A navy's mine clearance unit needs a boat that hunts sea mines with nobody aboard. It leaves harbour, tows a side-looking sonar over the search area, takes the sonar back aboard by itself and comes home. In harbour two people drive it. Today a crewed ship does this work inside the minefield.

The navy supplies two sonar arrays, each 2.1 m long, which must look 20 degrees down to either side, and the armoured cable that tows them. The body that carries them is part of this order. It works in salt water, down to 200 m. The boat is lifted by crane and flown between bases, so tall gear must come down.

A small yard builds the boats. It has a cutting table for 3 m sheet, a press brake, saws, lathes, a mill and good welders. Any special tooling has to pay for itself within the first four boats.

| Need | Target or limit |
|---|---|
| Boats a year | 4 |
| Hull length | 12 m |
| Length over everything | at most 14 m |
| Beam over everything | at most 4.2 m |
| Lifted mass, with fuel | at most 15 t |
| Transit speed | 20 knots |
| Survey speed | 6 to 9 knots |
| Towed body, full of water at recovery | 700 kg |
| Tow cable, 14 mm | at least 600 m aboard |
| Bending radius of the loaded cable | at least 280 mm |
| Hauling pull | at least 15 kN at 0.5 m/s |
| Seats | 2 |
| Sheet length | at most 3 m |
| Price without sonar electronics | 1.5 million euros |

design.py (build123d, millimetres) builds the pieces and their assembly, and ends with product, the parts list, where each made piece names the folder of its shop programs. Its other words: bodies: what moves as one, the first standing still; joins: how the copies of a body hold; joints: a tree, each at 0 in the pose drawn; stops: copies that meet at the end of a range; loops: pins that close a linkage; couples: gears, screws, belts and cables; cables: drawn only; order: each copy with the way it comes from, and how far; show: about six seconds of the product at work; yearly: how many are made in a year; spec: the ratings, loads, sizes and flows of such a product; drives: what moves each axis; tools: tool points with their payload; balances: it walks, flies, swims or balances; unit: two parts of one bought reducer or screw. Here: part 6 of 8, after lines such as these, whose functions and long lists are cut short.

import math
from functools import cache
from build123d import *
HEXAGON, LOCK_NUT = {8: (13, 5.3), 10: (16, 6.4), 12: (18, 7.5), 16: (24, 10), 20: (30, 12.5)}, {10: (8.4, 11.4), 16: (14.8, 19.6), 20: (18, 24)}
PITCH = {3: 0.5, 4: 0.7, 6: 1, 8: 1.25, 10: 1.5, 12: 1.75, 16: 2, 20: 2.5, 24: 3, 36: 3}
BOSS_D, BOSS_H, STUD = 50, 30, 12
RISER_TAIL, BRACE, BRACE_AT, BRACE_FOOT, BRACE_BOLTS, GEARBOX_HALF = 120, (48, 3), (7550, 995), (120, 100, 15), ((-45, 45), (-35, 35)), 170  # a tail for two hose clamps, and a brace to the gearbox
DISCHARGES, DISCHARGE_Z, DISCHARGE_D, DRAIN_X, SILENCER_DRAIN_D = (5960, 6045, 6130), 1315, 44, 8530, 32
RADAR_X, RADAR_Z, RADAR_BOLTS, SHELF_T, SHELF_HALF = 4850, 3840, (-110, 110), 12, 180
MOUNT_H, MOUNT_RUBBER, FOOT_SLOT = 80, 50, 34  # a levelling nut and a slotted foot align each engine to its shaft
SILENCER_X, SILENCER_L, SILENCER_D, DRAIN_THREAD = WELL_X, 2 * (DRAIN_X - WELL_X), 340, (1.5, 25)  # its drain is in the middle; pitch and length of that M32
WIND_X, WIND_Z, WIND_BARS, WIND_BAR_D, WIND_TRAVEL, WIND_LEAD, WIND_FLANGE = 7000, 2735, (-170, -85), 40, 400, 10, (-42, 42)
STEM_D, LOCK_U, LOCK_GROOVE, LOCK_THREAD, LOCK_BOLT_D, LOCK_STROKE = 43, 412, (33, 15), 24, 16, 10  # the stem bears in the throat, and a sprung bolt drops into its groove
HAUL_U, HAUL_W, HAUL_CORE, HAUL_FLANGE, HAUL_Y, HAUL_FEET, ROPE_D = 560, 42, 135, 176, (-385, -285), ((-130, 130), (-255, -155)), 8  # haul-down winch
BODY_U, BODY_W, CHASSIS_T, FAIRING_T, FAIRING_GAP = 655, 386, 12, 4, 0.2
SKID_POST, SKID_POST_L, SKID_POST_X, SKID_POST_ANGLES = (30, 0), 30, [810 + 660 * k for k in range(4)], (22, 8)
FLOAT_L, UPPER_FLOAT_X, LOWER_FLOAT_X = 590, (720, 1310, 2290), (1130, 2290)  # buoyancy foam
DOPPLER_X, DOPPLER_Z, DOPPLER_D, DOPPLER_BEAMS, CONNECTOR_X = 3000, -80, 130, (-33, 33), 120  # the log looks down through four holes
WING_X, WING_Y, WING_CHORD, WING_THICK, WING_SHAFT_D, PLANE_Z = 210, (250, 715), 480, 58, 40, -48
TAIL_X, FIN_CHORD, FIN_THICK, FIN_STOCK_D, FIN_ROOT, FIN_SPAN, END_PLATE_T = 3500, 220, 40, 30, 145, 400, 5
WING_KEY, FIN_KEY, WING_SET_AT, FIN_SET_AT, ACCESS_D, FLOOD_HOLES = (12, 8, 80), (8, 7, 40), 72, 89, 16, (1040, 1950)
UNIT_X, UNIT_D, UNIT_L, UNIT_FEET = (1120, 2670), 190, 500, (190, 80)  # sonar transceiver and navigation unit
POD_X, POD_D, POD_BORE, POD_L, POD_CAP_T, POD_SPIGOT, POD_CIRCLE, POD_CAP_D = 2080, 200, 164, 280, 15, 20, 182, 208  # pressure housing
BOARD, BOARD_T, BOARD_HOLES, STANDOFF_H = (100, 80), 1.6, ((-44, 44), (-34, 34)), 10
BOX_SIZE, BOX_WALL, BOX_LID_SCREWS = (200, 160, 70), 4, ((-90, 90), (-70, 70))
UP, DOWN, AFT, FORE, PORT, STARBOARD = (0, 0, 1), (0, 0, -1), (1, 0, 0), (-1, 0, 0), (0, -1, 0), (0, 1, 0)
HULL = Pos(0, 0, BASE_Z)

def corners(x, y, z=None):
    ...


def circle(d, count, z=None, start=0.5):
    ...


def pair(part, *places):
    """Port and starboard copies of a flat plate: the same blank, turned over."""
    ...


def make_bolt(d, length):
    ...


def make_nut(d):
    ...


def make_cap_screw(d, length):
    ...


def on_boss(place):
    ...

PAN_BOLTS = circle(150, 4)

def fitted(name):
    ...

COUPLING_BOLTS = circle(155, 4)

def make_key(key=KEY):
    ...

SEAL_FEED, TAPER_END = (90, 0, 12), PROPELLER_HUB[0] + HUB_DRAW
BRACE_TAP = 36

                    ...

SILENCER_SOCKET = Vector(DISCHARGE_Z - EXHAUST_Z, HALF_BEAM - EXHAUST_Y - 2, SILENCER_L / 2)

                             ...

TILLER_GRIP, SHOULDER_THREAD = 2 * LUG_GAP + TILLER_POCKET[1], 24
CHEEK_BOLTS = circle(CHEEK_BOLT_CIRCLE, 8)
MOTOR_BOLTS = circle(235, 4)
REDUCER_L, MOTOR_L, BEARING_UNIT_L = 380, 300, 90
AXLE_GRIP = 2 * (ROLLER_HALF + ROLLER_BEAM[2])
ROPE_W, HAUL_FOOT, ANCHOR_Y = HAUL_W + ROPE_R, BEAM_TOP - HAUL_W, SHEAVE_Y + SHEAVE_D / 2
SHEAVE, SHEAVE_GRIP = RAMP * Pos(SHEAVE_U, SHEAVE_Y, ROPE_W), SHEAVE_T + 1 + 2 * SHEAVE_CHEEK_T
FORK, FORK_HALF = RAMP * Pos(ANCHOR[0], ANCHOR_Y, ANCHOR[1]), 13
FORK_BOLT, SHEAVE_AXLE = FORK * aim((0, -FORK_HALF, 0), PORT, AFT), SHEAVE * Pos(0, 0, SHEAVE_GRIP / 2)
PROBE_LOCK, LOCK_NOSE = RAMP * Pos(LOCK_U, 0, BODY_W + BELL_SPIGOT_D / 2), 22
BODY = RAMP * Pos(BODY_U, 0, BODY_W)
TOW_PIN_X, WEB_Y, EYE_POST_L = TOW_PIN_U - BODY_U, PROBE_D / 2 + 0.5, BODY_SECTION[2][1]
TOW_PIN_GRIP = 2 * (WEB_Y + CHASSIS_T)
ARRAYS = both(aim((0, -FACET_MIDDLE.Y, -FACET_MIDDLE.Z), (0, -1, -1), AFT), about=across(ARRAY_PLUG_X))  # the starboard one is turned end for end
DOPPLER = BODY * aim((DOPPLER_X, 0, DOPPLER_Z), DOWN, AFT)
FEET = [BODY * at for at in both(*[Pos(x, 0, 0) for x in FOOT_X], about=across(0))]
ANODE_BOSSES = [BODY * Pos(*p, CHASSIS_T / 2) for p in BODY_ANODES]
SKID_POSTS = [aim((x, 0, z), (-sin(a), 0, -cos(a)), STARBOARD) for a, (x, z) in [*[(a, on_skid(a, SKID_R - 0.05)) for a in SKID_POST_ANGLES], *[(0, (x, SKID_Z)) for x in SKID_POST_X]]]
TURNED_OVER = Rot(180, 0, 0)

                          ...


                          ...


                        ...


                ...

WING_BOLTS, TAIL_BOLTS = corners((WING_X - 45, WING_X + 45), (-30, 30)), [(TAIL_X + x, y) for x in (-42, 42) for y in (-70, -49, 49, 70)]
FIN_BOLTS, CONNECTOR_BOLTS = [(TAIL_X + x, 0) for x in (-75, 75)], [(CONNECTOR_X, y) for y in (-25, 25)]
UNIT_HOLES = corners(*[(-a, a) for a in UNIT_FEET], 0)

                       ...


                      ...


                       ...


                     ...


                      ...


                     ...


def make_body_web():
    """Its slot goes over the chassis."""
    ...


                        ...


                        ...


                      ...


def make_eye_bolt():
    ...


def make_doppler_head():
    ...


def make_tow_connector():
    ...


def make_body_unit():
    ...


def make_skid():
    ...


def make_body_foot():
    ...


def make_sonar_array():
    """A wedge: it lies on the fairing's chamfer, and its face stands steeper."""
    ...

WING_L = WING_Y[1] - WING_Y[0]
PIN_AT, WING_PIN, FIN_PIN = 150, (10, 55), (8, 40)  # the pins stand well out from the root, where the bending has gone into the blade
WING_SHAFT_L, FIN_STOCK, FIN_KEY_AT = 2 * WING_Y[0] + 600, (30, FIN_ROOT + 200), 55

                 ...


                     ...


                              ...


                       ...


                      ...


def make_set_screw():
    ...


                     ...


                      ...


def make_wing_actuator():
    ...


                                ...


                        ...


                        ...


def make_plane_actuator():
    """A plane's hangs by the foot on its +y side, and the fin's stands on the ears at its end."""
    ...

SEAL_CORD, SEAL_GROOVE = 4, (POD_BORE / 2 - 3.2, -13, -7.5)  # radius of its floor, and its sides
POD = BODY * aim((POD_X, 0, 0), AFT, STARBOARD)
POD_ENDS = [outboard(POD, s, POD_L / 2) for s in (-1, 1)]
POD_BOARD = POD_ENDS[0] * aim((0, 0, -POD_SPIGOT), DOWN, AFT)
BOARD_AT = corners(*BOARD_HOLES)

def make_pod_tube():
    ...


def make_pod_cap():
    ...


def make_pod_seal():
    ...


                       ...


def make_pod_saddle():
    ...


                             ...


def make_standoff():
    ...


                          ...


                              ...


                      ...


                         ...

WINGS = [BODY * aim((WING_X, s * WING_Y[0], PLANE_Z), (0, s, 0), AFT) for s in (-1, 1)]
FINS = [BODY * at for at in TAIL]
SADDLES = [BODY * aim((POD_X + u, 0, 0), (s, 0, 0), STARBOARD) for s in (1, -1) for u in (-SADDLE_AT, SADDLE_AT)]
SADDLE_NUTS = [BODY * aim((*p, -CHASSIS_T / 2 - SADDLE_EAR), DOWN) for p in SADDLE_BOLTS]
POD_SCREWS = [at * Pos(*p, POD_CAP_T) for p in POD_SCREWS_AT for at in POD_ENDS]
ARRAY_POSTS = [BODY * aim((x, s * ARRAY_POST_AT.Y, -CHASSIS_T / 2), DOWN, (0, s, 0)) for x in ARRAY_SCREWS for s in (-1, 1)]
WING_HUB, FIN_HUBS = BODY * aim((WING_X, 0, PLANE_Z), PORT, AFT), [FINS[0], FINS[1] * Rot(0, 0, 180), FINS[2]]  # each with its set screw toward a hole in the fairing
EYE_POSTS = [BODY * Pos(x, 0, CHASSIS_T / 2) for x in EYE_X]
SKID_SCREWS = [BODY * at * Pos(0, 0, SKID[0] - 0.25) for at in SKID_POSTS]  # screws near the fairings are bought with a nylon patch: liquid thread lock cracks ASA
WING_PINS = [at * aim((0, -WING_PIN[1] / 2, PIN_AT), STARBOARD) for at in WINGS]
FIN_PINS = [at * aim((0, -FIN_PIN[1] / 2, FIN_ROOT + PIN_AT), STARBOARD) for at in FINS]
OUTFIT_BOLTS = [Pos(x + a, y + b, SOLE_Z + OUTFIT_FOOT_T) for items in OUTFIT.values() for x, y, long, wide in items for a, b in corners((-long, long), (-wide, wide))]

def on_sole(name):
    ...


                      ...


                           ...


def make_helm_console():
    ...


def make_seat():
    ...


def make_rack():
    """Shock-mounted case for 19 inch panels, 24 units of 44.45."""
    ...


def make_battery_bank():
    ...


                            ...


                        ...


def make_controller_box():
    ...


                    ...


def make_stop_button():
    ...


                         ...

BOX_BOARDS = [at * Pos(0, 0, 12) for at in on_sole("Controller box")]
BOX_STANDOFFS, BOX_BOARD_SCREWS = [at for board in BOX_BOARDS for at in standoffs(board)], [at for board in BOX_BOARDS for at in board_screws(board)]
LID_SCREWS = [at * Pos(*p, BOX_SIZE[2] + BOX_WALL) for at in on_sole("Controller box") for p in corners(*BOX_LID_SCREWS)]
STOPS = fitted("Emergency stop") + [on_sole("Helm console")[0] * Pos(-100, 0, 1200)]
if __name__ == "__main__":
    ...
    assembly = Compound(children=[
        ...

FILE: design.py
        HULL * BODY * Pos(CONNECTOR_X, 0, CHASSIS_T / 2) * make_tow_connector(),  # Tow connector-1
        *pair(make_body_web(), BODY),  # Body web
        *[HULL * at * make_array_post() for at in ARRAY_POSTS],  # Array post
        HULL * BODY * make_fore_keel(),  # Fore keel-1
        HULL * BODY * make_aft_keel(),  # Aft keel-1
        *[HULL * BODY * at * Pos(0, 0, -SKID_POST_L) * make_skid_post() for at in SKID_POSTS],  # Skid post
        *[HULL * at * make_body_foot() for at in FEET],  # Body foot
        *[HULL * on_boss(at) * make_body_anode() for at in ANODE_BOSSES],  # Body anode
        *[HULL * at * make_eye_post() for at in EYE_POSTS],  # Eye post
        *[HULL * at * Pos(0, 0, EYE_POST_L) * make_eye_bolt() for at in EYE_POSTS],  # Eye bolt with nylon patch
        *[HULL * at * make_fairing_lug() for at in on_lugs(1)],  # Fairing lug
        HULL * on_boss(DOPPLER) * make_doppler_head(),  # Doppler head-1
        *[HULL * at * make_upper_float() for at in float_places(UPPER_FLOAT_X)],  # Upper float
        *[HULL * at * make_lower_float() for at in float_places(LOWER_FLOAT_X)],  # Lower float
        HULL * BODY * make_upper_fairing(),  # Upper fairing-1
        HULL * BODY * TURNED_OVER * make_lower_fairing(),  # Lower fairing-1
        *[HULL * at * make_fairing_screw() for at in on_lugs(2)],  # Fairing screw with nylon patch
        HULL * BODY * make_skid(),  # Skid-1
        *[HULL * at * make_countersunk_screw() for at in SKID_SCREWS],  # Skid screw with nylon patch
        *[HULL * BODY * at * make_sonar_array() for at in ARRAYS],  # Sonar array
        HULL * BODY * Pos(UNIT_X[0], 0, CHASSIS_T / 2) * make_body_unit(),  # Sonar transceiver-1
        HULL * BODY * Pos(UNIT_X[1], 0, CHASSIS_T / 2) * make_body_unit(),  # Navigation unit-1
        HULL * BODY * Pos(WING_X, 0, 0) * make_wing_actuator(),  # Wing actuator-1
        HULL * WING_HUB * make_wing_output(),  # Wing actuator output-1
        HULL * WING_HUB * Pos(0, 0, -WING_SHAFT_L / 2) * make_wing_shaft(),  # Wing shaft-1
        HULL * WING_HUB * Pos(WING_SHAFT_D / 2, 0, 0) * make_key(WING_KEY),  # Wing key-1
        *[HULL * at * make_wing() for at in WINGS],  # Wing
        *[HULL * at * Pos(0, 0, WING_L) * make_wing_tip() for at in WINGS],  # Wing tip
        *[HULL * at * make_spring_pin(*WING_PIN) for at in WING_PINS],  # Wing pin
        *[HULL * at * make_plane_actuator() for at in FIN_HUBS],  # Plane actuator
        *[HULL * at * make_tail_output() for at in FIN_HUBS],  # Plane actuator output
        *[HULL * at * Pos(0, 0, FIN_STOCK[0]) * make_fin_stock() for at in FIN_HUBS],  # Fin stock
        *[HULL * at * Pos(FIN_STOCK_D / 2, 0, FIN_KEY_AT) * make_key(FIN_KEY) for at in FIN_HUBS],  # Fin key
        *[HULL * at * make_set_screw() for at in [*[set_screw(hub, FIN_STOCK_D, FIN_SET_AT) for hub in FIN_HUBS], set_screw(WING_HUB, WING_SHAFT_D, WING_SET_AT)]],  # Set screw with thread lock
        *[HULL * at * Pos(0, 0, FIN_ROOT) * make_tail_fin() for at in FINS],  # Tail fin
        *[HULL * at * Pos(0, 0, FIN_ROOT + FIN_SPAN) * make_plane_tip() for at in FINS[:2]],  # Plane tip
        *[HULL * at * make_spring_pin(*FIN_PIN) for at in FIN_PINS],  # Fin pin
        HULL * POD * make_pod_tube(),  # Pressure tube-1
        *[HULL * at * make_pod_cap() for at in POD_ENDS],  # Pressure cap
        *[HULL * at * Pos(0, 0, sum(SEAL_GROOVE[1:]) / 2) * make_pod_seal() for at in POD_ENDS],  # Cap seal
        *[HULL * at * Pos(0, 0, POD_CAP_T) * make_penetrator() for at in POD_ENDS],  # Penetrator
        *[HULL * at * make_cap_screw(6, 30) for at in POD_SCREWS + LID_SCREWS],  # Cap screw with thread lock
        *[HULL * at * make_pod_saddle() for at in SADDLES],  # Saddle
        *[HULL * at * make_nut(10) for at in [*SADDLE_NUTS, keeper_place(FORK_BOLT, 2 * FORK_HALF)]],  # Lock nut M10
        HULL * make_port_sole(),  # Port sole-1
        HULL * make_starboard_sole(),  # Starboard sole-1
        *[HULL * at * make_bolt(STUD, 20) for at in fitted("Earth bolt")],  # Earth bolt with thread lock
        *[HULL * at * make_helm_console() for at in on_sole("Helm console")],  # Helm console
        *[HULL * at * make_seat() for at in on_sole("Seat")],  # Seat
        HULL * on_sole("Rack")[0] * make_rack(),  # Computer rack-1
        HULL * on_sole("Rack")[1] * make_rack(),  # Power rack-1
        *[HULL * at * make_battery_bank() for at in on_sole("Battery bank")],  # Battery bank
        HULL * on_sole("Air conditioner")[0] * make_air_conditioner(),  # Air conditioner-1
        HULL * on_sole("Transformer")[0] * make_transformer(),  # Transformer-1
        *[HULL * at * make_controller_box() for at in on_sole("Controller box")],  # Controller box
        *[HULL * at * make_standoff() for at in BOX_STANDOFFS + standoffs(POD_BOARD)],  # Standoff
        *[HULL * at * Pos(0, 0, STANDOFF_H) * make_controller_board() for at in [*BOX_BOARDS, POD_BOARD]],  # Controller board
        *[HULL * at * make_cap_screw(3, 6) for at in BOX_BOARD_SCREWS + board_screws(POD_BOARD)],  # Board screw
        *[HULL * at * make_box_lid() for at in on_sole("Controller box")],  # Controller box lid
        *[HULL * at * make_bolt(8, 20) for at in OUTFIT_BOLTS],  # Outfit bolt with thread lock
        *[HULL * at * make_stop_button() for at in STOPS],  # Emergency stop
        *[HULL * at * make_extinguisher() for at in fitted("Extinguisher")],  # Extinguisher
    ])


# ---- Materials, finishes and bought units
PLATE, BOTTOM_PLATE, SECTION, EXTRUDED = "aluminium 5052-H32", "aluminium 5083-H116", "aluminium 6061-T6", "aluminium 6063-T6"
S355, STAINLESS, ACETAL, LAMINATE, RUBBER, FAIRING = "structural steel S355", "stainless steel 316", "acetal (POM)", "phenolic laminate", "rubber EPDM", "ASA"
FOAM = "foam"  # closed-cell, with a polyurethane skin
GREY, WHITE, MID, DARK, BLACK, YELLOW = "#c9ccd2 paint", "#eceee8 paint", "#8b9096 paint", "#44474f paint", "#15171c paint", "#f7dc00 paint"
BARE, STEEL, ANODISED, FENDER, BLACK_RUBBER, YELLOW_PLASTIC = "aluminium", "stainless steel", "aluminium", "#383b44 plastic", "black rubber", "#f7dc00 plastic"
ON_STUD = ", on an M12 stud with locking patch"
SIDES = list(enumerate(("port", "starboard")))


def made(material, finish, *names):
    return {name: {"folder": name.lower().replace(" ", "_").replace("-", "_"), "material": material, "finish": finish} for name in names}


def bought(name, finish, kg, material, threads=None):
    return {"bought": name, "finish": finish, "material": material, "grams": round(1000 * kg), **({"threads": threads} if threads else {})}


def thread(male, d, start, end, pitch=None):
    return {"male": male, "d": d, "pitch": pitch or PITCH[d], "from": list(start), "to": list(end)}


def tapped(points, d, depth, way=DOWN): return [thread(False, d, p, Vector(p) + Vector(way) * depth) for p in points]
def standard(name): return {"bought": name, "material": STAINLESS, "finish": STEEL}
def spring_pin(d, long): return bought(f"slotted spring pin ISO 8752 {d} x {long}, heavy duty", STEEL, d * d * long / 250000, STAINLESS)
def on_stud(name, finish, kg, material="ASA"): return bought(name + ON_STUD, finish, kg, material, [thread(True, STUD, (0, 0, 0), (0, 0, -20))])
def shoulder_bolt(grip): return bought(f"shoulder bolt 20 x {grip:.0f}, M16", STEEL, 0.1 + grip / 400, STAINLESS, [thread(True, 16, (0, 0, -grip), (0, 0, -grip - SHOULDER_THREAD))])
def every(*names): return [f"{piece}-{k}" for name in names for piece, first, last in [USES.get(name, (name, 1, COPIES.get(name, 1)))] for k in range(first, last + 1)]


RADAR = "open-array radar 4 ft, 24 V 60 W, with geared brushless motor, encoder and rotary joint"
PAN_TILT = "pan and tilt camera unit, 24 V 120 W, worm gear servos with encoders and slip ring"
ENGINE = "marine diesel motor, six cylinders, 300 kW at 3300 rpm with 2:1 clutched down-angle gearbox, thrust bearing and speed encoder"
STEERING_CYLINDER = "hydraulic cylinder 40/25 x 200, eye ends for 20 mm pins, 180 bar, with position encoder"
DRUM_BEARING_UNIT = "flanged spherical roller bearing unit, shaft 80, with double lip seals and clamp collar"
SLIP_RING_UNIT = "slip ring 4 x 10 A 600 V with optical rotary joint and shaft clamp"
WINCH_REDUCER = "planetary reducer 90:1, 10 kN m, input clamp, hollow keyed output on spherical roller bearings"
WINCH_MOTOR_UNIT = "servo motor 400 V 22 kW, 90 N m at 2400 rpm, with 150 N m spring brake and multi-turn encoder"
BALL_SCREW = "stainless ball screw and nut 32 x 10, with wipers"
WIND_MOTOR = "servo gearmotor 400 V 400 W, 5:1, 9 N m, hollow output with clamp, with brake and absolute encoder"
WIND_BEARING = "flanged ball bearing unit, shaft 25, with clamp collar"
HAUL_WINCH = "electric winch for 8 mm rope, 400 V 2.2 kW servo gearmotor 60:1, 5 kN at 0.35 m/s, with 7.5 kN spring brake and multi-turn encoder, IP67"
PROBE_LOCK_UNIT = "solenoid actuator 24 V 18 W with a 16 mm locking bolt, 10 mm stroke, spring shut, M24 nose, IP68"
LIFT_CYLINDER = "hydraulic cylinder 63/35 x 480, eye ends for 30 mm pins, 180 bar, with position encoder"
SET_SCREW_THREADS = [tapped([(0, -bore / 2 - 10, at)], 8, 10, STARBOARD) for bore, at in ((WING_SHAFT_D, WING_SET_AT), (FIN_STOCK_D, FIN_SET_AT))]
WING_ACTUATOR = "oil-filled brushless rotary actuator 24 V 150 W, 100:1, 200 N m, hollow keyed output, with brake and absolute encoder"
PLANE_ACTUATOR = "oil-filled brushless rotary actuator 24 V 40 W, 100:1, 40 N m, side and end feet, hollow keyed output, with absolute encoder"
STANDOFF = bought("hexagon standoff M3 x 10, male and female", "brass", 0.002, "brass", [thread(True, 3, (0, 0, 0), (0, 0, -6)), thread(False, 3, (0, 0, STANDOFF_H), (0, 0, STANDOFF_H - 7))])
ENCLOSURE = "die-cast enclosure 200 x 160 x 70, IP66"

PIECES = {
    **made(BOTTOM_PLATE, GREY, "Forefoot plate", "Bottom plate 1", "Bottom plate 2", "Bottom plate 3"),
    **made(PLATE, GREY, "Keel plate 1", "Keel plate 2", "Port bilge plate 1",
           "Port bilge plate 2", "Starboard bilge plate 1", "Starboard bilge plate 2", "Bilge plate 3", "Chine flat 1", "Chine flat 2", "Chine flat 3", "Chine flat 4",
           "Port topside 1", "Port topside 2", "Starboard topside 1", "Starboard topside 2", "Topside 3", "Topside 4", "Topside 5", "Port gunwale 1", "Port gunwale 2", "Starboard gunwale 1",
           "Starboard gunwale 2", "Gunwale 3", "Gunwale 4", "Gunwale 5", "Transom", "Transom wing", "Foredeck 1", "Margin deck", "Side deck 1", "Side deck 2", "Gunwale cap 1",
           "Gunwale cap 2", "Gunwale cap 3", "Quarter deck", "Aft deck", "Well wall 1", "Well wall 2", "Well wall 3", "Chainplate", "Lifting lug", "Cabin back", "Cabin front", "Cabin side 1",
           "Cabin side 2", "Housing outside", "Housing inside", "Housing front", "Bracket strut", "Fairlead plate", "Fairlead knee"),
    **made(SECTION, BARE, "Stringer", "Deck pillar", "Deck girder", "Deck beam", "Slipway girder", "Bollard pad", "Roof beam", "Engine bed", "Bed pad"),
    **made(PLATE, BARE, "Bow frame", "Collision bulkhead", "Cabin floor 1", "Cabin floor 2", "Cabin bulkhead", "Engine floor", "Engine bulkhead", "Aft frame 1", "Aft frame 2",
           "Aft frame 3", "Cabin rib 1", "Cabin rib 2", "Wing bulkhead", "Side frame 1", "Side frame 2", "Side frame 3", "Trunk knee", "Trunk web", "Steering post", "Steering lug",
           "Fuel tank shell", "Fuel tank baffle", "Fuel tank end", "Fuel tank top", "Port sole", "Starboard sole", "Forefoot floor 1", "Forefoot floor 2", "Lifting frame 1", "Lifting frame 2", "Strut floor"),
    **made(SECTION, BLACK, "Exhaust outlet", "Exhaust spigot", "Housing cap", "Frame fore leg", "Frame aft leg", "Frame head", "Frame rung", "Mast pillar", "Lower mast", "Upper mast",
           "Upper yard", "Lower yard", "Lamp bar", "Top pole", "Radome post", "Boss"),
    **made(PLATE, BLACK, "Outlet end", "Leg outside", "Leg inside", "Leg back", "Air grille", "Frame platform", "Outrigger", "Pillar web", "Pillar tie", "Pillar flange",
           "Mast hinge", "Mast flange", "Mast cap", "Radar shelf", "Shelf bracket", "Radome shelf", "Radome bracket", "Float top", "Float keel", "Float end", "Ramp end", "Chute rib", "Cable chute", "Wing tip"),
    **made(PLATE, DARK, "Winch deck", "Engine deck", "Slipway 1", "Slot wall 1", "Slot wall 2", "Roof 1", "Roof 2", "Eave", "Roof cheek", "Pivot pedestal", "Pedestal web",
           "Pedestal knee", "Slipway lug", "Head roller shell", "Head roller disc", "Head roller rim", "Ramp lug", "Carriage plate", "Post cap", "Haul-down bed", "Sheave cheek", "Rope lug"),
    **made(SECTION, GREY, "Stern coaming", "Roof rail", "Guard rail", "Stern tube", "Bracket boss", "Rudder trunk", "Ramp hub", "Topside rib"),
    **made(SECTION, WHITE, "Bollard", "Top rail", "Bottom rail"),
    **made(PLATE, MID, "Discharge guard", "Pedestal cap"),
    **made(FOAM, FENDER, "Port bow fender", "Starboard bow fender", "Port shoulder fender", "Starboard shoulder fender", "Midship fender", "Quarter fender", "Fender riser",
           "Edge float"),
    **made(RUBBER, BLACK_RUBBER, "Stern buffer", "Side window gasket", "Windscreen gasket", "Aft window gasket", "Stop pad", "Rest pad", "Ramp nose"),
    **made(PLATE, WHITE, "Winch screen", "Screen end", "Ramp side 1", "Ramp side 2", "Stop lug", "Plane tip"),
    **made(SECTION, MID, "Grab handle", "Camera pedestal"),
    **made(LAMINATE, "brown plastic", "Rudder bush"),
    **made(STAINLESS, STEEL, "Rudder blade", "Rudder stock", "Level wind bar", "Guide sleeve", "Guide tie", "Pivot pin", "Pivot keeper", "Ram pin", "Pin keeper",
           "Bell mouth", "Tow probe", "Wing shaft", "Fin stock"),
    **made(SECTION, ANODISED, "Tiller", "Level wind block", "Cross bar", "Pressure tube", "Pressure cap"),
    **made(SECTION, DARK, "Winch foundation", "Head roller hub", "Cross beam", "Roller beam", "Hold-down lip", "Buffer post"),
    **made(STAINLESS, DARK, "Winch foot", "Winch cheek", "Winch gusset"),
    **made(S355, DARK, "Drum core", "Drum flange", "Drum tube", "Cable axle", "Drive axle"),
    **made(ACETAL, "black plastic", "Guide roller", "Head roller bush", "Ramp bush", "Roller", "Saddle"),
    **made(FOAM, BLACK_RUBBER, "Wing buffer"),
    **made(ACETAL, "white plastic", "Carriage shoe"),
    **made(PLATE, YELLOW, "Fore chassis", "Aft chassis", "Body web", "Fore keel", "Aft keel", "Body foot"),
    **made(SECTION, YELLOW, "Skid", "Array post", "Skid post", "Eye post", "Fairing lug"),
    **made(FOAM, "white plastic", "Upper float", "Lower float"),  # closed-cell PVC for 200 m of water
    **made(FAIRING, YELLOW_PLASTIC, "Upper fairing", "Lower fairing"),
    **made(EXTRUDED, BLACK, "Wing", "Tail fin"),
    **made("FR4", "green plastic", "Controller board"),
    "Discharge": bought("weld-in hull outlet 32 with non-return valve and hose tail", BARE, 0.4, "aluminium"),
    "Generator outlet": bought("weld-in transom outlet for 76 exhaust hose, with inside flap", BLACK, 0.5, "aluminium"),
    "Silencer drain": bought("weld-in hull outlet 25 with an M32 x 1.5 tail", DARK, 0.08, "aluminium", [thread(True, SILENCER_DRAIN_D, (0, 0, -2), (0, 0, -DRAIN_THREAD[1]), DRAIN_THREAD[0])]),
    "Anode": bought("weld-on hull anode 300 x 150 x 30 on an aluminium strap", BARE, 3.8, "aluminium"),
    "Deck hatch": bought("weld-in deck hatch 500 x 500 clear", WHITE, 9, "aluminium"),
    "Engine hatch": bought("weld-in engine hatch 1560 x 600 clear, with lift-out lid on six dogs", DARK, 30, "aluminium"),
    "Fire damper": bought("weld-in fire damper 780 x 70 with 24 V spring-return actuator", BARE, 4, "aluminium"),
    "Extractor fan": bought("weld-in engine room fan 200, 24 V 300 W, 1500 m3/h, with cowl and spring-return fire damper", DARK, 9, "aluminium"),
    "Cable transit": bought("weld-in transit sleeve 120 for cables or hoses, with sealing blocks", BARE, 1, "aluminium"),
    "Cabin door": bought("weld-in weathertight door 600 x 1100 with position switch and hooded vent of 120 cm2", GREY, 27, "aluminium"),
    "Cabin fan": bought("weld-in louvred vent 150 with ignition-protected fan 24 V 20 W, 150 m3/h", GREY, 1.4, "aluminium"),
    "Roof grommet": bought("sealing grommet 20 for a 10 mm cable", BLACK_RUBBER, 0.004, RUBBER),
    "Side window": bought("laminated glass 8 mm, cut to a wedge", "clear", 7, "glass"),
    "Windscreen": bought("laminated glass 8 mm, 576 x 416", "clear", 4.8, "glass"),
    "Aft window": bought("tinted laminated glass 8 mm, 236 x 316", "#101418 plastic", 1.5, "glass"),
    "Mast grommet": bought("open grommet 40", BLACK_RUBBER, 0.008, RUBBER),
    "Bolt M16 with thread lock": standard("ISO4017 M16x40"),
    "Radar pedestal": bought(RADAR, WHITE, 19, "aluminium", tapped(corners(RADAR_BOLTS, RADAR_BOLTS, 0), 10, 32, UP)),
    "Radar array": bought(RADAR, WHITE, 5, "ASA"),
    "Bolt M10 with thread lock": standard("ISO4017 M10x40"),
    "Camera pan base": bought(PAN_TILT, MID, 4, "aluminium", tapped([(*p, 0) for p in PAN_BOLTS], 8, 20, UP)),
    "Camera pan head": bought(PAN_TILT, GREY, 14, "aluminium"),
    "Camera tilt head": bought(PAN_TILT, GREY, 16, "aluminium"),
    "Screw M8 with nylon patch": standard("ISO4762 M8x30"),
    "Thermal camera": on_stud("panoramic thermal camera 24 V 30 W", WHITE, 12, "aluminium"),
    "Radome": on_stud("data link aerial in a 590 radome, 24 V 40 W", WHITE, 7),
    "Horn": on_stud("marine horn 24 V 60 W", BLACK, 1.5, STAINLESS),
    "Whip aerial": on_stud("UHF whip aerial 600", DARK, 0.3, STAINLESS),
    "Lamp": on_stud("LED navigation lamp 24 V 3 W", BLACK, 0.3, "aluminium"),
    "Day shape": on_stud("day shape, black ball 300", BLACK, 0.8),
    "Wind sensor": on_stud("ultrasonic wind sensor 24 V 1 W", BLACK, 0.4),
    "Satellite aerial": on_stud("GNSS aerial 150", WHITE, 0.5),
    "Stub aerial": on_stud("radio stop aerial 360", WHITE, 0.3),
    "Beacon": on_stud("unmanned-mode beacon 24 V 10 W", WHITE, 1),
    "Ensign": on_stud("ensign on its staff", "#22305a paint", 0.3, "aluminium"),
    "Floodlight": on_stud("LED deck floodlight 24 V 20 W", WHITE, 0.8, "aluminium"),
    "Winch lamp": on_stud("LED warning lamp with sounder 24 V 5 W", "#d8401c plastic", 0.3, "PC"),
    "Radar transponder": on_stud("search and rescue radar transponder with its own battery", WHITE, 0.6),
    "Fuel pickup": bought("weld-in fuel pick-up with return and 24 V shut-off valve", BARE, 0.8, "aluminium"),
    "Fuel filler": bought("weld-in fuel filler neck 50 with sealed cap", BARE, 0.5, "aluminium"),
    "Tank air pipe": bought("weld-in tank air pipe 42 with float valve and flame gauze", GREY, 1.4, "aluminium"),
    "Tank cleaning port": bought("weld-in tank cleaning port 300 with gasketed, screwed lid", BARE, 3.2, "aluminium"),
    "Tank drain": bought("weld-in tank drain with self-closing valve and cap", BARE, 0.4, "aluminium"),
    "Sea strainer": bought("weld-in seacock and strainer DN50 on a stand pipe", BARE, 7, "aluminium"),
    "Tracking head": bought("acoustic tracking head and echo sounder in a weld-in trunk, 24 V 40 W", DARK, 35, "aluminium"),
    "Silencer": bought("weld-in wet exhaust silencer for 125 hose, with an M32 x 1.5 drain socket", BLACK, 34, "aluminium",
                       [thread(False, SILENCER_DRAIN_D, SILENCER_SOCKET, SILENCER_SOCKET - (0, DRAIN_THREAD[1] + 5, 0), DRAIN_THREAD[0])]),
    "Sea water pump": on_stud("self-priming sea water pump 24 V 120 W, 30 l/min, for 19 mm hose", BLACK, 4.5, "bronze"),
    "Bilge pump": on_stud("submersible bilge pump 24 V 100 W with float switch", "red plastic", 2.5, "ABS"),
    "Engine mount": bought("housed marine engine mount for 300 kg and 6 kN of thrust, M20 stud, with levelling nut", BLACK, 4.5, "cast iron", [thread(True, 20, (0, 0, MOUNT_H), (0, 0, MOUNT_H + 60))]),
    "Flange lock nut M20": bought("flange lock nut ISO7043 M20", STEEL, 0.08, STAINLESS, tapped([(0, 0, 0)], 20, LOCK_NUT[20][1], UP)),
    "Diesel engine": bought(ENGINE, "#8a949c paint", 880, "cast iron", [hole for s in (-1, 1) for hole in tapped(brace_bolts(s * GEARBOX_HALF), 12, BRACE_TAP, (0, -s, 0))]),
    "Gearbox output": bought(ENGINE, STEEL, 14, "steel", tapped([(*p, 0) for p in COUPLING_BOLTS], 12, 25, UP)),
    "Port exhaust riser": bought("water-jacketed exhaust riser 125 with V-band clamp and gearbox brace, port", STEEL, 26, STAINLESS),
    "Starboard exhaust riser": bought("water-jacketed exhaust riser 125 with V-band clamp and gearbox brace, starboard", STEEL, 29, STAINLESS),
    "Generator": bought("variable-speed marine diesel generator 36 kW 400 V in a sound shield, with waterlock and water separator", WHITE, 590, "steel"),
    "Hydraulic power unit": bought("hydraulic power unit 400 V 5.5 kW, 100 bar 25 l/min, with 24 V 800 W standby pump, 120 bar relief, proportional, lock and float valves and a 6 l accumulator", "#27477a paint", 172, "steel"),
    "Foundation bolt with thread lock": standard("ISO4017 M20x45"),
    "Shaft bearing": bought("water-lubricated shaft bearing 50 x 70 x 200", "brown plastic", 0.6, LAMINATE),
    "Shaft seal": bought("water-cooled face seal for a 50 shaft and a 90 stern tube, with feed spigot and double hose clamp", BLACK, 2, "carbon"),
    "Propeller shaft": bought("propeller shaft 50 x 3585, 1:10 taper, keyed, M30", STEEL, 55, "duplex stainless steel 2205", [thread(True, 30, (0, 0, TAPER_END), (0, 0, -90), 2)]),
    "Shaft key": bought("parallel key DIN6885 A 14 x 9 x 100", STEEL, 0.1, STAINLESS),
    "Shaft coupling": bought("flexible clamp coupling for a 50 shaft, 2500 N m", STEEL, 11, "steel"),
    "Screw M12 with thread lock": standard("ISO4762 M12x45"),
    "Port propeller": bought("four-bladed propeller 640 x 560, area ratio 1.0, left hand", "bronze", 26, "nickel aluminium bronze"),
    "Starboard propeller": bought("four-bladed propeller 640 x 560, area ratio 1.0, right hand", "bronze", 26, "nickel aluminium bronze"),
    "Propeller nut": bought("propeller nut M30 x 2 with locking insert", "bronze", 1.4, "nickel aluminium bronze", [thread(False, 30, (0, 0, 0), (0, 0, -45), 2)]),
    "Rudder seal": bought("shaft seal 70 x 90 x 10, rubber-cased", BLACK_RUBBER, 0.04, "rubber NBR"),
    "Tiller key": bought("parallel key DIN6885 A 20 x 12 x 70", STEEL, 0.12, STAINLESS),
    "Steering cylinder barrel": bought(STEERING_CYLINDER, "#27477a paint", 2.6, "steel"),
    "Steering cylinder rod": bought(STEERING_CYLINDER, "chrome", 1.7, "steel, hard chromed"),
    "Tiller bolt with thread lock": shoulder_bolt(TILLER_GRIP),
    "Lock nut M16": standard("ISO7040 M16"),
    "Cable clamp": bought("weld-on clamp for a 14 mm cable", DARK, 1.2, S355),
    "Drum key": bought("parallel key DIN6885 A 28 x 16 x 160", STEEL, 0.55, "steel C45"),
    "Tow cable": bought("armoured copper and fibre tow cable 14 mm, 670 m", "dark grey plastic", 510, "steel"),
    "Drum bearing housing": bought(DRUM_BEARING_UNIT, DARK, 17, "steel", tapped([(*p, 0) for p in CHEEK_BOLTS], 16, 32, UP) + tapped(circle(170, 4, BEARING_UNIT_L), 8, 25)),
    "Drum bearing ring": bought(DRUM_BEARING_UNIT, STEEL, 3, "steel"),
    "Slip ring stator": bought(SLIP_RING_UNIT, STEEL, 9, STAINLESS),
    "Slip ring rotor": bought(SLIP_RING_UNIT, STEEL, 3, STAINLESS),
    "Winch reducer housing": bought(WINCH_REDUCER, "#27477a paint", 105, "cast iron", tapped([(*p, 0) for p in CHEEK_BOLTS], 16, 32, UP) + tapped([(*p, REDUCER_L) for p in MOTOR_BOLTS], 12, 35)),
    "Winch reducer output": bought(WINCH_REDUCER, STEEL, 32, "steel"),
    "Winch reducer input": bought(WINCH_REDUCER, STEEL, 2.5, "steel"),
    "Winch motor stator": bought(WINCH_MOTOR_UNIT, BLACK, 40, "steel"),
    "Winch motor rotor": bought(WINCH_MOTOR_UNIT, STEEL, 22, "steel"),
    "Winch brake and encoder": bought(WINCH_MOTOR_UNIT, DARK, 13, "steel"),
    "Level wind buffer": bought("rubber buffer ring 40 x 60 x 25", BLACK_RUBBER, 0.07, "rubber EPDM"),

    "Level wind bush": bought("polymer plain bush 40 x 52 x 90 with locating hole", "grey plastic", 0.11, "acetal (POM)"),
    "Guide bolt with thread lock": standard("ISO4017 M16x130"),
    "Level wind nut": bought(BALL_SCREW, STEEL, 1, STAINLESS),
    "Level wind screw": bought(BALL_SCREW, STEEL, 6.4, STAINLESS),
    "Level wind motor": bought(WIND_MOTOR, BLACK, 11, "steel", tapped(corners(WIND_FLANGE, WIND_FLANGE, 0), 8, 25, UP)),
    "Level wind motor output": bought(WIND_MOTOR, STEEL, 0.4, "steel"),
    "Screw bearing housing": bought(WIND_BEARING, STEEL, 2.5, STAINLESS, tapped(corners(WIND_FLANGE, WIND_FLANGE, 0), 8, 25, UP)),
    "Screw bearing ring": bought(WIND_BEARING, STEEL, 0.4, STAINLESS),
    "Keeper bolt with thread lock": standard("ISO4017 M10x20"),
    "Lift cylinder barrel": bought(LIFT_CYLINDER, BLACK, 9.2, "steel"),
    "Lift cylinder rod": bought(LIFT_CYLINDER, "chrome", 6.4, "steel, hard chromed"),
    "Carriage switch": on_stud("inductive proximity switch 24 V, 20 mm range on all metals, IP68", STEEL, 0.5, STAINLESS),
    "Cable reel": on_stud("spring cable reel with slip ring, 4.5 m of 4 x 1 mm2, IP67", BLACK, 4, STAINLESS),
    "Probe lock": bought(PROBE_LOCK_UNIT, STEEL, 1.4, STAINLESS, [thread(True, LOCK_THREAD, (0, 0, 0), (0, 0, -LOCK_NOSE))]),
    "Probe lock bolt": bought(PROBE_LOCK_UNIT, STEEL, 0.2, STAINLESS),
    "Roller axle": shoulder_bolt(AXLE_GRIP),
    "Haul-down winch": bought(HAUL_WINCH, BLACK, 31, "steel", tapped(corners(*HAUL_FEET, HAUL_FOOT), 12, 36, UP)),
    "Haul-down drum": bought(HAUL_WINCH, STEEL, 9, STAINLESS),
    "Sheave": bought("wire rope sheave 160 x 16 for 8 mm rope, bushed for a 20 pin", STEEL, 1.9, STAINLESS),
    "Sheave axle": shoulder_bolt(SHEAVE_GRIP),
    "Rope fork": bought("swaged fork terminal for 8 mm wire rope", STEEL, 0.25, STAINLESS),
    "Shoe washer": bought("large washer ISO7093 M10", STEEL, 0.012, STAINLESS),
    "Shoe bolt with thread lock": standard("ISO4017 M10x120"),
    "Cable socket": bought("socketing resin for wire rope, poured", "grey plastic", 0.06, "resin"),
    "Bend restrictor": bought("polyurethane bend restrictor 180 for a 14 mm cable", BLACK_RUBBER, 0.12, "polyurethane"),
    "Tow pin": shoulder_bolt(TOW_PIN_GRIP),
    "Tow connector": bought("wet-mate connector for 2 x 350 V and one fibre, plug and foot-mounted socket", STEEL, 0.9, "titanium", tapped([(0, y, 0) for _, y in CONNECTOR_BOLTS], 8, 20, UP)),
    "Eye bolt with nylon patch": bought("lifting eye bolt DIN580 M16", STEEL, 0.28, STAINLESS, [thread(True, 16, (0, 0, 0), (0, 0, -27))]),
    "Doppler head": on_stud("four-beam Doppler log head 600 kHz", "black plastic", 2.4, "titanium"),
    "Body anode": on_stud("zinc anode 80 x 40", "zinc", 1.3, "zinc"),
    "Fairing screw with nylon patch": bought("button head screw M6 x 20 with captive 24 mm rubber-faced washer", STEEL, 0.01, STAINLESS, [thread(True, 6, (0, 0, 0), (0, 0, -20))]),
    "Skid screw with nylon patch": standard("ISO10642 M10x50"),
    "Sonar array": bought("synthetic aperture sonar side array 2100, potted ceramic in a 25 degree wedge, with wet-mate socket", "black plastic", 26, "ceramic"),
    "Sonar transceiver": bought("sonar transceiver with fibre modem and 350 to 24 V converter 600 W, in a pressure bottle", ANODISED, 34, "titanium", tapped(UNIT_HOLES, 8, 20, UP)),
    "Navigation unit": bought("inertial unit with the Doppler log's electronics and depth sensor, 24 V 30 W, in a pressure bottle", ANODISED, 26, "titanium", tapped(UNIT_HOLES, 8, 20, UP)),
    "Wing actuator": bought(WING_ACTUATOR, ANODISED, 7, "titanium", tapped([(x - WING_X, y, -CHASSIS_T / 2) for x, y in WING_BOLTS], 8, 20)),
    "Wing actuator output": bought(WING_ACTUATOR, STEEL, 1, "titanium", SET_SCREW_THREADS[0]),
    "Wing key": bought("parallel key DIN6885 A 12 x 8 x 80", STEEL, 0.06, STAINLESS),
    "Wing pin": spring_pin(*WING_PIN),
    "Plane actuator": bought(PLANE_ACTUATOR, ANODISED, 2.3, "titanium", tapped([(x - TAIL_X, -PLANE_Z - CHASSIS_T / 2, y) for x, y in TAIL_BOLTS if y > 0], 8, 20, PORT) + tapped([(x - TAIL_X, 0, 2) for x, _ in FIN_BOLTS], 8, 20, UP)),
    "Plane actuator output": bought(PLANE_ACTUATOR, STEEL, 0.4, "titanium", SET_SCREW_THREADS[1]),
    "Fin key": bought("parallel key DIN6885 A 8 x 7 x 40", STEEL, 0.02, STAINLESS),
    "Set screw with thread lock": standard("ISO4026 M8x10"),
    "Fin pin": spring_pin(*FIN_PIN),
    "Cap seal": {"bought": "ORING 157.6x4", "material": "rubber NBR"},
    "Penetrator": bought("subsea cable penetrator M16, 300 m", STEEL, 0.1, STAINLESS, [thread(True, 16, (0, 0, 0), (0, 0, -18))]),
    "Cap screw with thread lock": standard("ISO4762 M6x30"),
    "Lock nut M10": standard("ISO7040 M10"),
    "Earth bolt with thread lock": standard("ISO4017 M12x20"),
    "Helm console": bought("helm console with displays, joystick and throttles, 24 V 200 W", DARK, 110, "aluminium", tapped([(-100, 0, 1200)], STUD, 25)),
    "Seat": bought("suspension seat", BLACK, 32, "steel"),
    "Computer rack": bought("cooled 19 inch rack with autonomy computer, radios, inertial unit and sonar recorder, 24 V 1500 W", DARK, 240, "steel"),
    "Power rack": bought("19 inch switchboard 400 V with circuit breakers, insulation monitor, winch drives and braking resistor, chargers, safety contactors and the fused 350 V DC tow supply", MID, 260, "steel"),
    "Battery bank": bought("AGM battery bank 24 V 220 Ah in a strapped box, with fuse and isolator", BLACK, 135, "PP"),
    "Air conditioner": bought("marine air conditioner 7 kW, 400 V", WHITE, 58, "steel"),
    "Transformer": bought("isolating transformer 400 V 15 kVA", MID, 135, "steel"),
    "Controller box": bought(ENCLOSURE, MID, 1.6, "aluminium", tapped(corners(*BOX_LID_SCREWS, BOX_SIZE[2]), 6, 30) + tapped([(*p, 12) for p in BOARD_AT], 3, 9)),
    "Standoff": STANDOFF,
    "Board screw": standard("ISO4762 M3x6"),
    "Controller box lid": bought("gasketed lid for the 200 x 160 enclosure", MID, 0.35, "aluminium"),
    "Outfit bolt with thread lock": standard("ISO4017 M8x20"),
    "Emergency stop": on_stud("emergency stop station 68 x 68, 40 mm head, 2 NC", "red plastic", 0.18, "PC"),
    "Extinguisher": on_stud("automatic clean-agent extinguisher 12 kg with pressure switch", "red paint", 22, "steel"),
}
COPIES = {  # where there is more than one
    "Keel plate 2": 2, "Stringer": 12, "Bow frame": 2, "Collision bulkhead": 2, "Engine floor": 2, "Cabin rib 1": 2, "Cabin rib 2": 2, "Wing bulkhead": 2, "Side frame 1": 8, "Side frame 2": 2,
    "Side frame 3": 2, "Lifting frame 1": 2, "Lifting frame 2": 2, "Forefoot plate": 2, "Bottom plate 1": 2, "Bottom plate 2": 2, "Bottom plate 3": 2, "Bilge plate 3": 6,
    "Chine flat 1": 2, "Chine flat 2": 2, "Chine flat 3": 2, "Chine flat 4": 4, "Topside 3": 2, "Topside 4": 2, "Topside 5": 2, "Gunwale 3": 2, "Gunwale 4": 2, "Gunwale 5": 2,
    "Transom wing": 2, "Exhaust outlet": 2, "Outlet end": 2, "Exhaust spigot": 2, "Discharge": 6, "Silencer drain": 2, "Topside rib": 2, "Anode": 2, "Deck pillar": 4, "Deck girder": 2,
    "Slipway girder": 2,
    "Tank air pipe": 2, "Tank cleaning port": 2, "Tank drain": 2, "Hold-down lip": 4, "Chute rib": 2, "Body foot": 4, "Body anode": 2,
    "Deck beam": 4, "Bollard pad": 8, "Margin deck": 2, "Side deck 1": 2, "Side deck 2": 2, "Gunwale cap 1": 2, "Gunwale cap 2": 2, "Gunwale cap 3": 2, "Engine deck": 2, "Quarter deck": 2,
    "Aft deck": 2, "Slot wall 1": 2, "Slot wall 2": 2, "Well wall 1": 2, "Well wall 2": 2, "Well wall 3": 2, "Stern coaming": 2, "Deck hatch": 11, "Engine hatch": 2, "Fire damper": 2,
    "Cable transit": 15, "Bollard": 4, "Chainplate": 4, "Lifting lug": 8, "Discharge guard": 2, "Midship fender": 2, "Quarter fender": 2, "Fender riser": 2, "Stern buffer": 2,
    "Cabin side 1": 2, "Cabin side 2": 2, "Roof beam": 2, "Eave": 2, "Roof cheek": 2, "Roof grommet": 7, "Side window gasket": 2, "Side window": 2, "Windscreen gasket": 3, "Windscreen": 3,
    "Aft window gasket": 2, "Aft window": 2, "Housing outside": 2, "Housing inside": 2, "Housing front": 2, "Leg outside": 2, "Leg inside": 2, "Leg back": 2, "Air grille": 2, "Housing cap": 2,
    "Frame fore leg": 2, "Frame aft leg": 2, "Frame head": 2, "Frame rung": 2, "Frame platform": 2, "Winch screen": 2, "Screen end": 2, "Grab handle": 4, "Roof rail": 4, "Guard rail": 2,
    "Pillar web": 2, "Mast hinge": 4, "Shelf bracket": 2, "Radome bracket": 2, "Boss": 55, "Mast grommet": 5, "Bolt M16 with thread lock": 52, "Bolt M10 with thread lock": 11,
    "Screw M8 with nylon patch": 52, "Whip aerial": 3, "Lamp": 4, "Day shape": 3, "Satellite aerial": 5, "Floodlight": 4, "Engine bed": 6, "Bed pad": 16, "Stern tube": 2, "Bracket strut": 2,
    "Strut floor": 2, "Bracket boss": 2, "Rudder trunk": 2, "Trunk knee": 2, "Trunk web": 2, "Steering post": 2, "Steering lug": 4, "Fuel tank shell": 2, "Fuel tank baffle": 2,
    "Fuel tank end": 4, "Fuel tank top": 2, "Fuel pickup": 2, "Fuel filler": 2, "Sea strainer": 4, "Silencer": 2, "Bilge pump": 4, "Engine mount": 12, "Flange lock nut M20": 12,
    "Diesel engine": 2, "Gearbox output": 2, "Foundation bolt with thread lock": 12, "Shaft bearing": 4, "Shaft seal": 2, "Propeller shaft": 2, "Shaft key": 4, "Shaft coupling": 2,
    "Screw M12 with thread lock": 38, "Propeller nut": 2, "Rudder seal": 2, "Rudder bush": 4, "Rudder blade": 2, "Rudder stock": 2, "Tiller key": 2, "Tiller": 2,
    "Steering cylinder barrel": 2, "Steering cylinder rod": 2, "Tiller bolt with thread lock": 4, "Lock nut M16": 15, "Winch foundation": 2, "Winch foot": 2,
    "Winch cheek": 2, "Winch gusset": 4, "Drum core": 2, "Drum flange": 2, "Level wind bar": 2, "Level wind buffer": 2, "Level wind bush": 2,
    "Guide sleeve": 2, "Guide roller": 2, "Guide bolt with thread lock": 3, "Pivot pedestal": 2, "Pedestal knee": 2, "Slipway lug": 4, "Head roller shell": 2, "Head roller disc": 4,
    "Head roller hub": 2, "Head roller rim": 2, "Head roller bush": 2, "Ramp hub": 2, "Ramp bush": 2, "Pivot keeper": 2, "Ram pin": 4, "Pin keeper": 6,
    "Keeper bolt with thread lock": 12, "Lift cylinder barrel": 2, "Lift cylinder rod": 2, "Cross beam": 6, "Ramp side 1": 2, "Ramp side 2": 4, "Top rail": 2, "Bottom rail": 2,
    "Roller beam": 2, "Ramp lug": 4, "Stop lug": 4, "Sheave cheek": 2, "Carriage switch": 2, "Stop pad": 4, "Edge float": 2, "Roller": 10, "Roller axle": 10, "Fairlead knee": 2,
    "Buffer post": 2, "Post cap": 2, "Wing buffer": 2, "Carriage shoe": 4, "Shoe washer": 8, "Shoe bolt with thread lock": 12, "Body web": 2, "Array post": 8, "Skid post": 6, "Eye post": 2,
    "Eye bolt with nylon patch": 2, "Fairing lug": 28, "Upper float": 6, "Lower float": 4, "Fairing screw with nylon patch": 28, "Skid screw with nylon patch": 6, "Sonar array": 2, "Wing": 2,
    "Wing tip": 2, "Wing pin": 2, "Plane actuator": 3, "Plane actuator output": 3, "Fin stock": 3, "Fin key": 3, "Set screw with thread lock": 4, "Tail fin": 3, "Plane tip": 2, "Fin pin": 3,
    "Pressure cap": 2, "Cap seal": 2, "Penetrator": 2, "Cap screw with thread lock": 20, "Saddle": 4, "Lock nut M10": 5, "Seat": 2, "Battery bank": 3,
    "Controller box": 2, "Standoff": 12, "Controller board": 3, "Board screw": 12, "Controller box lid": 2, "Outfit bolt with thread lock": 48,
    "Emergency stop": 3, "Foredeck 1": 2, "Slipway 1": 2,
}
USES = {  # where one piece serves in several places: its first and last copy in each
    "deck hatches": ("Deck hatch", 1, 7), "hinges on the mast": ("Mast hinge", 1, 2), "hinges on the pillar": ("Mast hinge", 3, 4), "switch bosses": ("Boss", 37, 38),
    "Doppler boss": ("Boss", 39, 39), "power unit bolts": ("Foundation bolt with thread lock", 1, 4),
    "coupling screws": ("Screw M12 with thread lock", 1, 8), "motor screws": ("Screw M12 with thread lock", 9, 12), "haul-down screws": ("Screw M12 with thread lock", 13, 16),
    "cross bar screws": ("Screw M12 with thread lock", 17, 18), "head pin bolts": ("Keeper bolt with thread lock", 3, 4), "stock bolts": ("Keeper bolt with thread lock", 5, 6),
    "radar bolts": ("Bolt M10 with thread lock", 1, 4), "bell bolts": ("Bolt M10 with thread lock", 5, 8), "fork bolt": ("Bolt M10 with thread lock", 9, 9),
    "steering base nuts": ("Lock nut M16", 1, 2), "roller nuts": ("Lock nut M16", 3, 12), "sheave nut": ("Lock nut M16", 13, 13), "tow pin nut": ("Lock nut M16", 14, 14),
    "saddle nuts": ("Lock nut M10", 1, 4), "fork nut": ("Lock nut M10", 5, 5), "camera screws": ("Screw M8 with nylon patch", 1, 4), "slip ring screws": ("Screw M8 with nylon patch", 5, 8),
    "ball nut screws": ("Screw M8 with nylon patch", 17, 20), "array screws": ("Screw M8 with nylon patch", 21, 28), "chassis screws": ("Screw M8 with nylon patch", 29, 52),
    "ram head pins": ("Ram pin", 3, 4), "foot pin keepers": ("Pin keeper", 1, 2), "head pin keepers": ("Pin keeper", 3, 4), "plane set screws": ("Set screw with thread lock", 1, 2),
    "wing set screw": ("Set screw with thread lock", 4, 4), "body standoffs": ("Standoff", 9, 12), "body board": ("Controller board", 3, 3), "body board screws": ("Board screw", 9, 12),
    "tank hatches": ("Deck hatch", 10, 11), "reel boss": ("Boss", 40, 40), "anode bosses": ("Boss", 41, 42), "mount bolts": ("Bolt M16 with thread lock", 29, 52),
    "brace screws": ("Screw M12 with thread lock", 19, 26), "pillar caps": ("Bollard pad", 5, 8), "grille bosses": ("Boss", 44, 55), "grille screws": ("Screw M12 with thread lock", 27, 38),
    "hose transits": ("Cable transit", 14, 15), "bush screws": ("Bolt M10 with thread lock", 10, 11), "stock keepers": ("Pin keeper", 5, 6), "sole grommets": ("Mast grommet", 4, 5),
    "shoe bolts": ("Shoe bolt with thread lock", 1, 8), "saddle bolts": ("Shoe bolt with thread lock", 9, 12), "tiller bolts": ("Tiller bolt with thread lock", 1, 2), "steering base bolts": ("Tiller bolt with thread lock", 3, 4),
    "housing screws": ("Cap screw with thread lock", 1, 12), "lid screws": ("Cap screw with thread lock", 13, 20), "guide bolts": ("Guide bolt with thread lock", 1, 2), "mast hinge bolt": ("Guide bolt with thread lock", 3, 3),
}
ON_A_FIN = ("Plane actuator output", "Fin stock", "Fin key", "Set screw with thread lock", "Tail fin", "Fin pin")
BODIES = {
    "hull": [],
    "radar": every("Radar array"),
    "camera pan": every("Camera pan head"),
    "camera tilt": every("Camera tilt head"),
    **{f"{side} propeller": every("Gearbox output", "Propeller shaft", "Shaft key", "Shaft coupling", "coupling screws", "Propeller nut")[k::2] + [f"{side.title()} propeller-1"] for k, side in SIDES},
    **{f"{side} rudder": every("Rudder blade", "Rudder stock", "Tiller key", "Tiller", "stock keepers", "stock bolts", "tiller bolts")[k::2] for k, side in SIDES},
    **{f"{side} steering barrel": every("Steering cylinder barrel")[k::2] for k, side in SIDES},
    **{f"{side} steering rod": every("Steering cylinder rod")[k::2] for k, side in SIDES},
    "tow drum": every("Drum core", "Drum flange", "Drum tube", "Cable clamp", "Cable axle", "Drive axle", "Drum key", "Tow cable", "Drum bearing ring", "Slip ring rotor", "Winch reducer output"),
    "winch rotor": every("Winch reducer input", "Winch motor rotor"),
    "level wind": every("Level wind block", "Level wind bush", "bush screws", "Guide sleeve", "Guide tie", "guide bolts", "Level wind nut", "ball nut screws"),
    **{f"guide roller {k}": [copy] for k, copy in enumerate(every("Guide roller"), 1)},
    "level wind screw": every("Level wind screw", "Level wind motor output", "Screw bearing ring"),
    "head roller": every("Head roller shell", "Head roller disc", "Head roller hub", "Head roller rim", "Head roller bush"),
    "ramp": every("Ramp hub", "Ramp bush", "ram head pins", "head pin keepers", "head pin bolts", "Cross beam", "Ramp side 1", "Ramp side 2", "Top rail", "Bottom rail", "Roller beam",
        "Float top", "Float keel", "Float end", "Ramp end", "Ramp lug", "Stop lug", "switch bosses", "Carriage switch", "Stop pad", "Ramp nose", "Edge float", "Roller axle", "roller nuts",
        "Haul-down bed", "Haul-down winch", "haul-down screws", "Sheave cheek", "Sheave axle", "sheave nut", "Hold-down lip", "Chute rib", "Cable chute", "reel boss", "Cable reel"),
    "haul-down drum": every("Haul-down drum"),
    "sheave": every("Sheave"),
    **{f"{side} lift barrel": every("Lift cylinder barrel")[k::2] for k, side in SIDES},
    **{f"{side} lift rod": every("Lift cylinder rod")[k::2] for k, side in SIDES},
    **{f"roller {k}": [copy] for k, copy in enumerate(every("Roller"), 1)},
    "carriage": every("Carriage plate", "Fairlead plate", "Fairlead knee", "Buffer post", "Post cap", "Wing buffer", "Cross bar", "cross bar screws", "Bell mouth",
        "bell bolts", "Carriage shoe", "Shoe washer", "shoe bolts", "Rope lug", "Rope fork", "fork bolt", "fork nut", "Probe lock"),
    "probe lock": every("Probe lock bolt"),
    "tow probe": every("Tow probe", "Cable socket", "Bend restrictor"),
    "sonar body": every("Fore chassis", "Aft chassis", "Fore keel", "Aft keel", "Body web", "Tow pin", "tow pin nut", "Tow connector", "Array post", "Skid post", "Eye post", "Eye bolt with nylon patch",
        "Doppler boss", "Doppler head", "Upper float", "Lower float", "Fairing lug", "Upper fairing", "Lower fairing", "Fairing screw with nylon patch",
        "Skid", "Skid screw with nylon patch", "Sonar array", "array screws", "Sonar transceiver", "Navigation unit", "Wing actuator", "Plane actuator",
        "chassis screws", "Pressure tube", "Pressure cap", "Cap seal", "Penetrator", "housing screws", "Saddle", "saddle bolts", "saddle nuts", "body standoffs",
        "body board", "body board screws", "Body foot", "anode bosses", "Body anode"),
    "wing": every("Wing actuator output", "Wing shaft", "Wing key", "wing set screw", "Wing", "Wing tip", "Wing pin"),
    **{f"{side} plane": every("Plane tip")[k::2] + [f"{name}-{k + 1}" for name in ON_A_FIN] for k, side in SIDES},
    "fin": [f"{name}-3" for name in ON_A_FIN],
}
SEAMS = {  # each copy, and others that are welded to it
    "Keel plate 1-1": "Keel plate 2-1, Cabin floor 1-1, Cabin floor 2-1, Cabin bulkhead-1, Forefoot plate-1, Forefoot plate-2, Bottom plate 1-1, Bottom plate 1-2, Boss-24, Tracking head-1",
    "Keel plate 2-1": "Keel plate 2-2, Engine floor-1, Engine floor-2, Engine bulkhead-1, Aft frame 1-1, Bottom plate 2-1, Bottom plate 2-2, Boss-25, Boss-26, Boss-27, Bottom plate 1-1, Bottom plate 1-2",
    "Keel plate 2-2": "Aft frame 2-1, Aft frame 3-1, Bottom plate 2-1, Bottom plate 2-2, Bottom plate 3-1, Bottom plate 3-2, Transom-1",
    "Stringer-1": "Stringer-3, Cabin floor 2-1, Cabin bulkhead-1, Engine floor-1, Engine floor-2, Bottom plate 1-1, Bottom plate 2-1",
    "Stringer-2": "Stringer-4, Cabin floor 2-1, Cabin bulkhead-1, Engine floor-1, Engine floor-2, Bottom plate 1-2, Bottom plate 2-2",
    "Stringer-3": "Engine bulkhead-1, Aft frame 1-1, Aft frame 2-1, Aft frame 3-1, Bottom plate 2-1, Bottom plate 3-1, Transom-1, Strut floor-1",
    "Stringer-4": "Engine bulkhead-1, Aft frame 1-1, Aft frame 2-1, Aft frame 3-1, Bottom plate 2-2, Bottom plate 3-2, Transom-1, Strut floor-2",
    "Stringer-5": "Stringer-7, Cabin floor 2-1, Cabin bulkhead-1, Engine floor-1, Engine floor-2, Bottom plate 1-1, Bottom plate 2-1",
    "Stringer-6": "Stringer-8, Cabin floor 2-1, Cabin bulkhead-1, Engine floor-1, Engine floor-2, Bottom plate 1-2, Bottom plate 2-2",
    "Stringer-7": "Engine bulkhead-1, Aft frame 1-1, Aft frame 2-1, Aft frame 3-1, Bottom plate 2-1, Bottom plate 3-1, Transom-1, Trunk web-1, Strut floor-1",
    "Stringer-8": "Engine bulkhead-1, Aft frame 1-1, Aft frame 2-1, Aft frame 3-1, Bottom plate 2-2, Bottom plate 3-2, Transom-1, Trunk web-2, Strut floor-2",
    "Stringer-9": "Stringer-11, Cabin floor 2-1, Cabin bulkhead-1, Engine floor-1, Engine floor-2, Bottom plate 1-1, Bottom plate 2-1",
    "Stringer-10": "Stringer-12, Cabin floor 2-1, Cabin bulkhead-1, Engine floor-1, Engine floor-2, Bottom plate 1-2, Bottom plate 2-2",
    "Stringer-11": "Engine bulkhead-1, Aft frame 1-1, Aft frame 2-1, Aft frame 3-1, Bottom plate 2-1, Bottom plate 3-1, Transom-1, Strut floor-1",
    "Stringer-12": "Engine bulkhead-1, Aft frame 1-1, Aft frame 2-1, Aft frame 3-1, Bottom plate 2-2, Bottom plate 3-2, Transom-1, Strut floor-2",
    "Bow frame-1": "Bow frame-2, Forefoot plate-1, Port bilge plate 1-1, Chine flat 1-1, Port topside 1-1, Port gunwale 1-1, Foredeck 1-1",
    "Bow frame-2": "Forefoot plate-2, Starboard bilge plate 1-1, Chine flat 1-2, Starboard topside 1-1, Starboard gunwale 1-1, Foredeck 1-2",
    "Collision bulkhead-1": "Collision bulkhead-2, Forefoot plate-1, Port bilge plate 1-1, Chine flat 1-1, Port topside 2-1, Port gunwale 2-1, Foredeck 1-1, Port sole-1, Port topside 1-1",
    "Collision bulkhead-2": "Forefoot plate-2, Starboard bilge plate 1-1, Chine flat 1-2, Starboard topside 2-1, Starboard gunwale 2-1, Foredeck 1-2, Starboard sole-1, Starboard topside 1-1",
    "Cabin floor 1-1": "Cabin rib 1-1, Cabin rib 1-2, Forefoot plate-1, Forefoot plate-2, Port sole-1, Starboard sole-1",
    "Cabin floor 2-1": "Cabin rib 2-1, Cabin rib 2-2, Bottom plate 1-1, Bottom plate 1-2, Port sole-1, Starboard sole-1",
    "Cabin bulkhead-1": "Wing bulkhead-1, Wing bulkhead-2, Bottom plate 1-1, Bottom plate 1-2, Winch deck-1, Engine deck-1, Engine deck-2, Cable transit-1, Cable transit-2, Cable transit-3, Cable transit-4, Cable transit-5, Cable transit-6, Boss-31, Engine bed-1, Engine bed-2, Engine bed-3, Engine bed-4, Engine bed-5, Engine bed-6, Port sole-1, Starboard sole-1",
    "Engine floor-1": "Side frame 1-1, Side frame 1-2, Bottom plate 1-1, Bottom plate 1-2, Deck pillar-1, Deck pillar-2, Engine bed-1, Engine bed-2, Engine bed-3, Engine bed-4, Engine bed-5, Engine bed-6",
    "Engine floor-2": "Side frame 1-3, Side frame 1-4, Bottom plate 2-1, Bottom plate 2-2, Deck pillar-3, Deck pillar-4, Engine bed-1, Engine bed-2, Engine bed-3, Engine bed-4, Engine bed-5, Engine bed-6",
    "Engine bulkhead-1": "Side frame 1-5, Side frame 1-6, Bottom plate 2-1, Bottom plate 2-2, Deck girder-1, Deck girder-2, Winch deck-1, Engine deck-1, Engine deck-2, Slipway 1-1, Slipway girder-1, Slipway girder-2, Cable transit-7, Cable transit-8, Engine bed-1, Engine bed-2, Engine bed-3, Engine bed-4, Engine bed-5, Engine bed-6, Stern tube-1, Stern tube-2, Cable transit-14, Cable transit-15, Quarter deck-1, Quarter deck-2",
    "Aft frame 1-1": "Side frame 1-7, Side frame 1-8, Bottom plate 2-1, Bottom plate 2-2, Quarter deck-1, Quarter deck-2, Slipway 1-1, Slipway girder-1, Slipway girder-2, Slot wall 1-1, Slot wall 1-2",
    "Aft frame 2-1": "Side frame 2-1, Side frame 2-2, Bottom plate 3-1, Bottom plate 3-2, Quarter deck-1, Quarter deck-2, Slipway 1-1, Slot wall 2-1, Slot wall 2-2",
    "Aft frame 3-1": "Side frame 3-1, Side frame 3-2, Bottom plate 3-1, Bottom plate 3-2, Quarter deck-1, Quarter deck-2, Aft deck-1, Aft deck-2, Slipway 1-2, Slot wall 2-1, Slot wall 2-2, Steering post-1, Steering post-2, Steering lug-1, Steering lug-2, Steering lug-3, Steering lug-4",
    "Cabin rib 1-1": "Port bilge plate 2-1, Chine flat 2-1, Port topside 2-1, Port gunwale 2-1, Margin deck-1, Forefoot plate-1",
    "Cabin rib 1-2": "Starboard bilge plate 2-1, Chine flat 2-2, Starboard topside 2-1, Starboard gunwale 2-1, Margin deck-2, Forefoot plate-2",
    "Cabin rib 2-1": "Bottom plate 1-1, Port bilge plate 2-1, Chine flat 2-1, Port topside 2-1, Port gunwale 2-1, Margin deck-1",
    "Cabin rib 2-2": "Bottom plate 1-2, Starboard bilge plate 2-1, Chine flat 2-2, Starboard topside 2-1, Starboard gunwale 2-1, Margin deck-2",
    "Wing bulkhead-1": "Bottom plate 1-1, Port bilge plate 2-1, Chine flat 2-1, Topside 3-1, Gunwale 3-1, Side deck 1-1, Cabin back-1, Margin deck-1, Well wall 1-1",
    "Wing bulkhead-2": "Bottom plate 1-2, Starboard bilge plate 2-1, Chine flat 2-2, Topside 3-2, Gunwale 3-2, Side deck 1-2, Cabin back-1, Margin deck-2, Well wall 1-2",
    "Side frame 1-1": "Bottom plate 1-1, Bilge plate 3-1, Chine flat 3-1, Topside 3-1, Gunwale 3-1, Deck beam-3, Side deck 1-1, Well wall 1-1",
    "Side frame 1-2": "Bottom plate 1-2, Bilge plate 3-2, Chine flat 3-2, Topside 3-2, Gunwale 3-2, Deck beam-4, Side deck 1-2, Well wall 1-2",
    "Side frame 1-3": "Bottom plate 2-1, Bilge plate 3-1, Chine flat 3-1, Topside 4-1, Gunwale 4-1, Side deck 1-1, Well wall 1-1",
    "Side frame 1-4": "Bottom plate 2-2, Bilge plate 3-2, Chine flat 3-2, Topside 4-2, Gunwale 4-2, Side deck 1-2, Well wall 1-2",
    "Side frame 1-5": "Bottom plate 2-1, Bilge plate 3-3, Chine flat 4-1, Topside 4-1, Gunwale 4-1, Side deck 2-1, Well wall 1-1, Silencer-1",
    "Side frame 1-6": "Bottom plate 2-2, Bilge plate 3-4, Chine flat 4-2, Topside 4-2, Gunwale 4-2, Side deck 2-2, Well wall 1-2, Silencer-2",
    "Side frame 1-7": "Bottom plate 2-1, Bilge plate 3-3, Chine flat 4-1, Topside 4-1, Gunwale 4-1, Side deck 2-1, Well wall 2-1",
    "Side frame 1-8": "Bottom plate 2-2, Bilge plate 3-4, Chine flat 4-2, Topside 4-2, Gunwale 4-2, Side deck 2-2, Well wall 2-2",
    "Side frame 2-1": "Bottom plate 3-1, Bilge plate 3-5, Chine flat 4-3, Topside 5-1, Gunwale cap 1-1, Well wall 2-1",
    "Side frame 2-2": "Bottom plate 3-2, Bilge plate 3-6, Chine flat 4-4, Topside 5-2, Gunwale cap 1-2, Well wall 2-2",
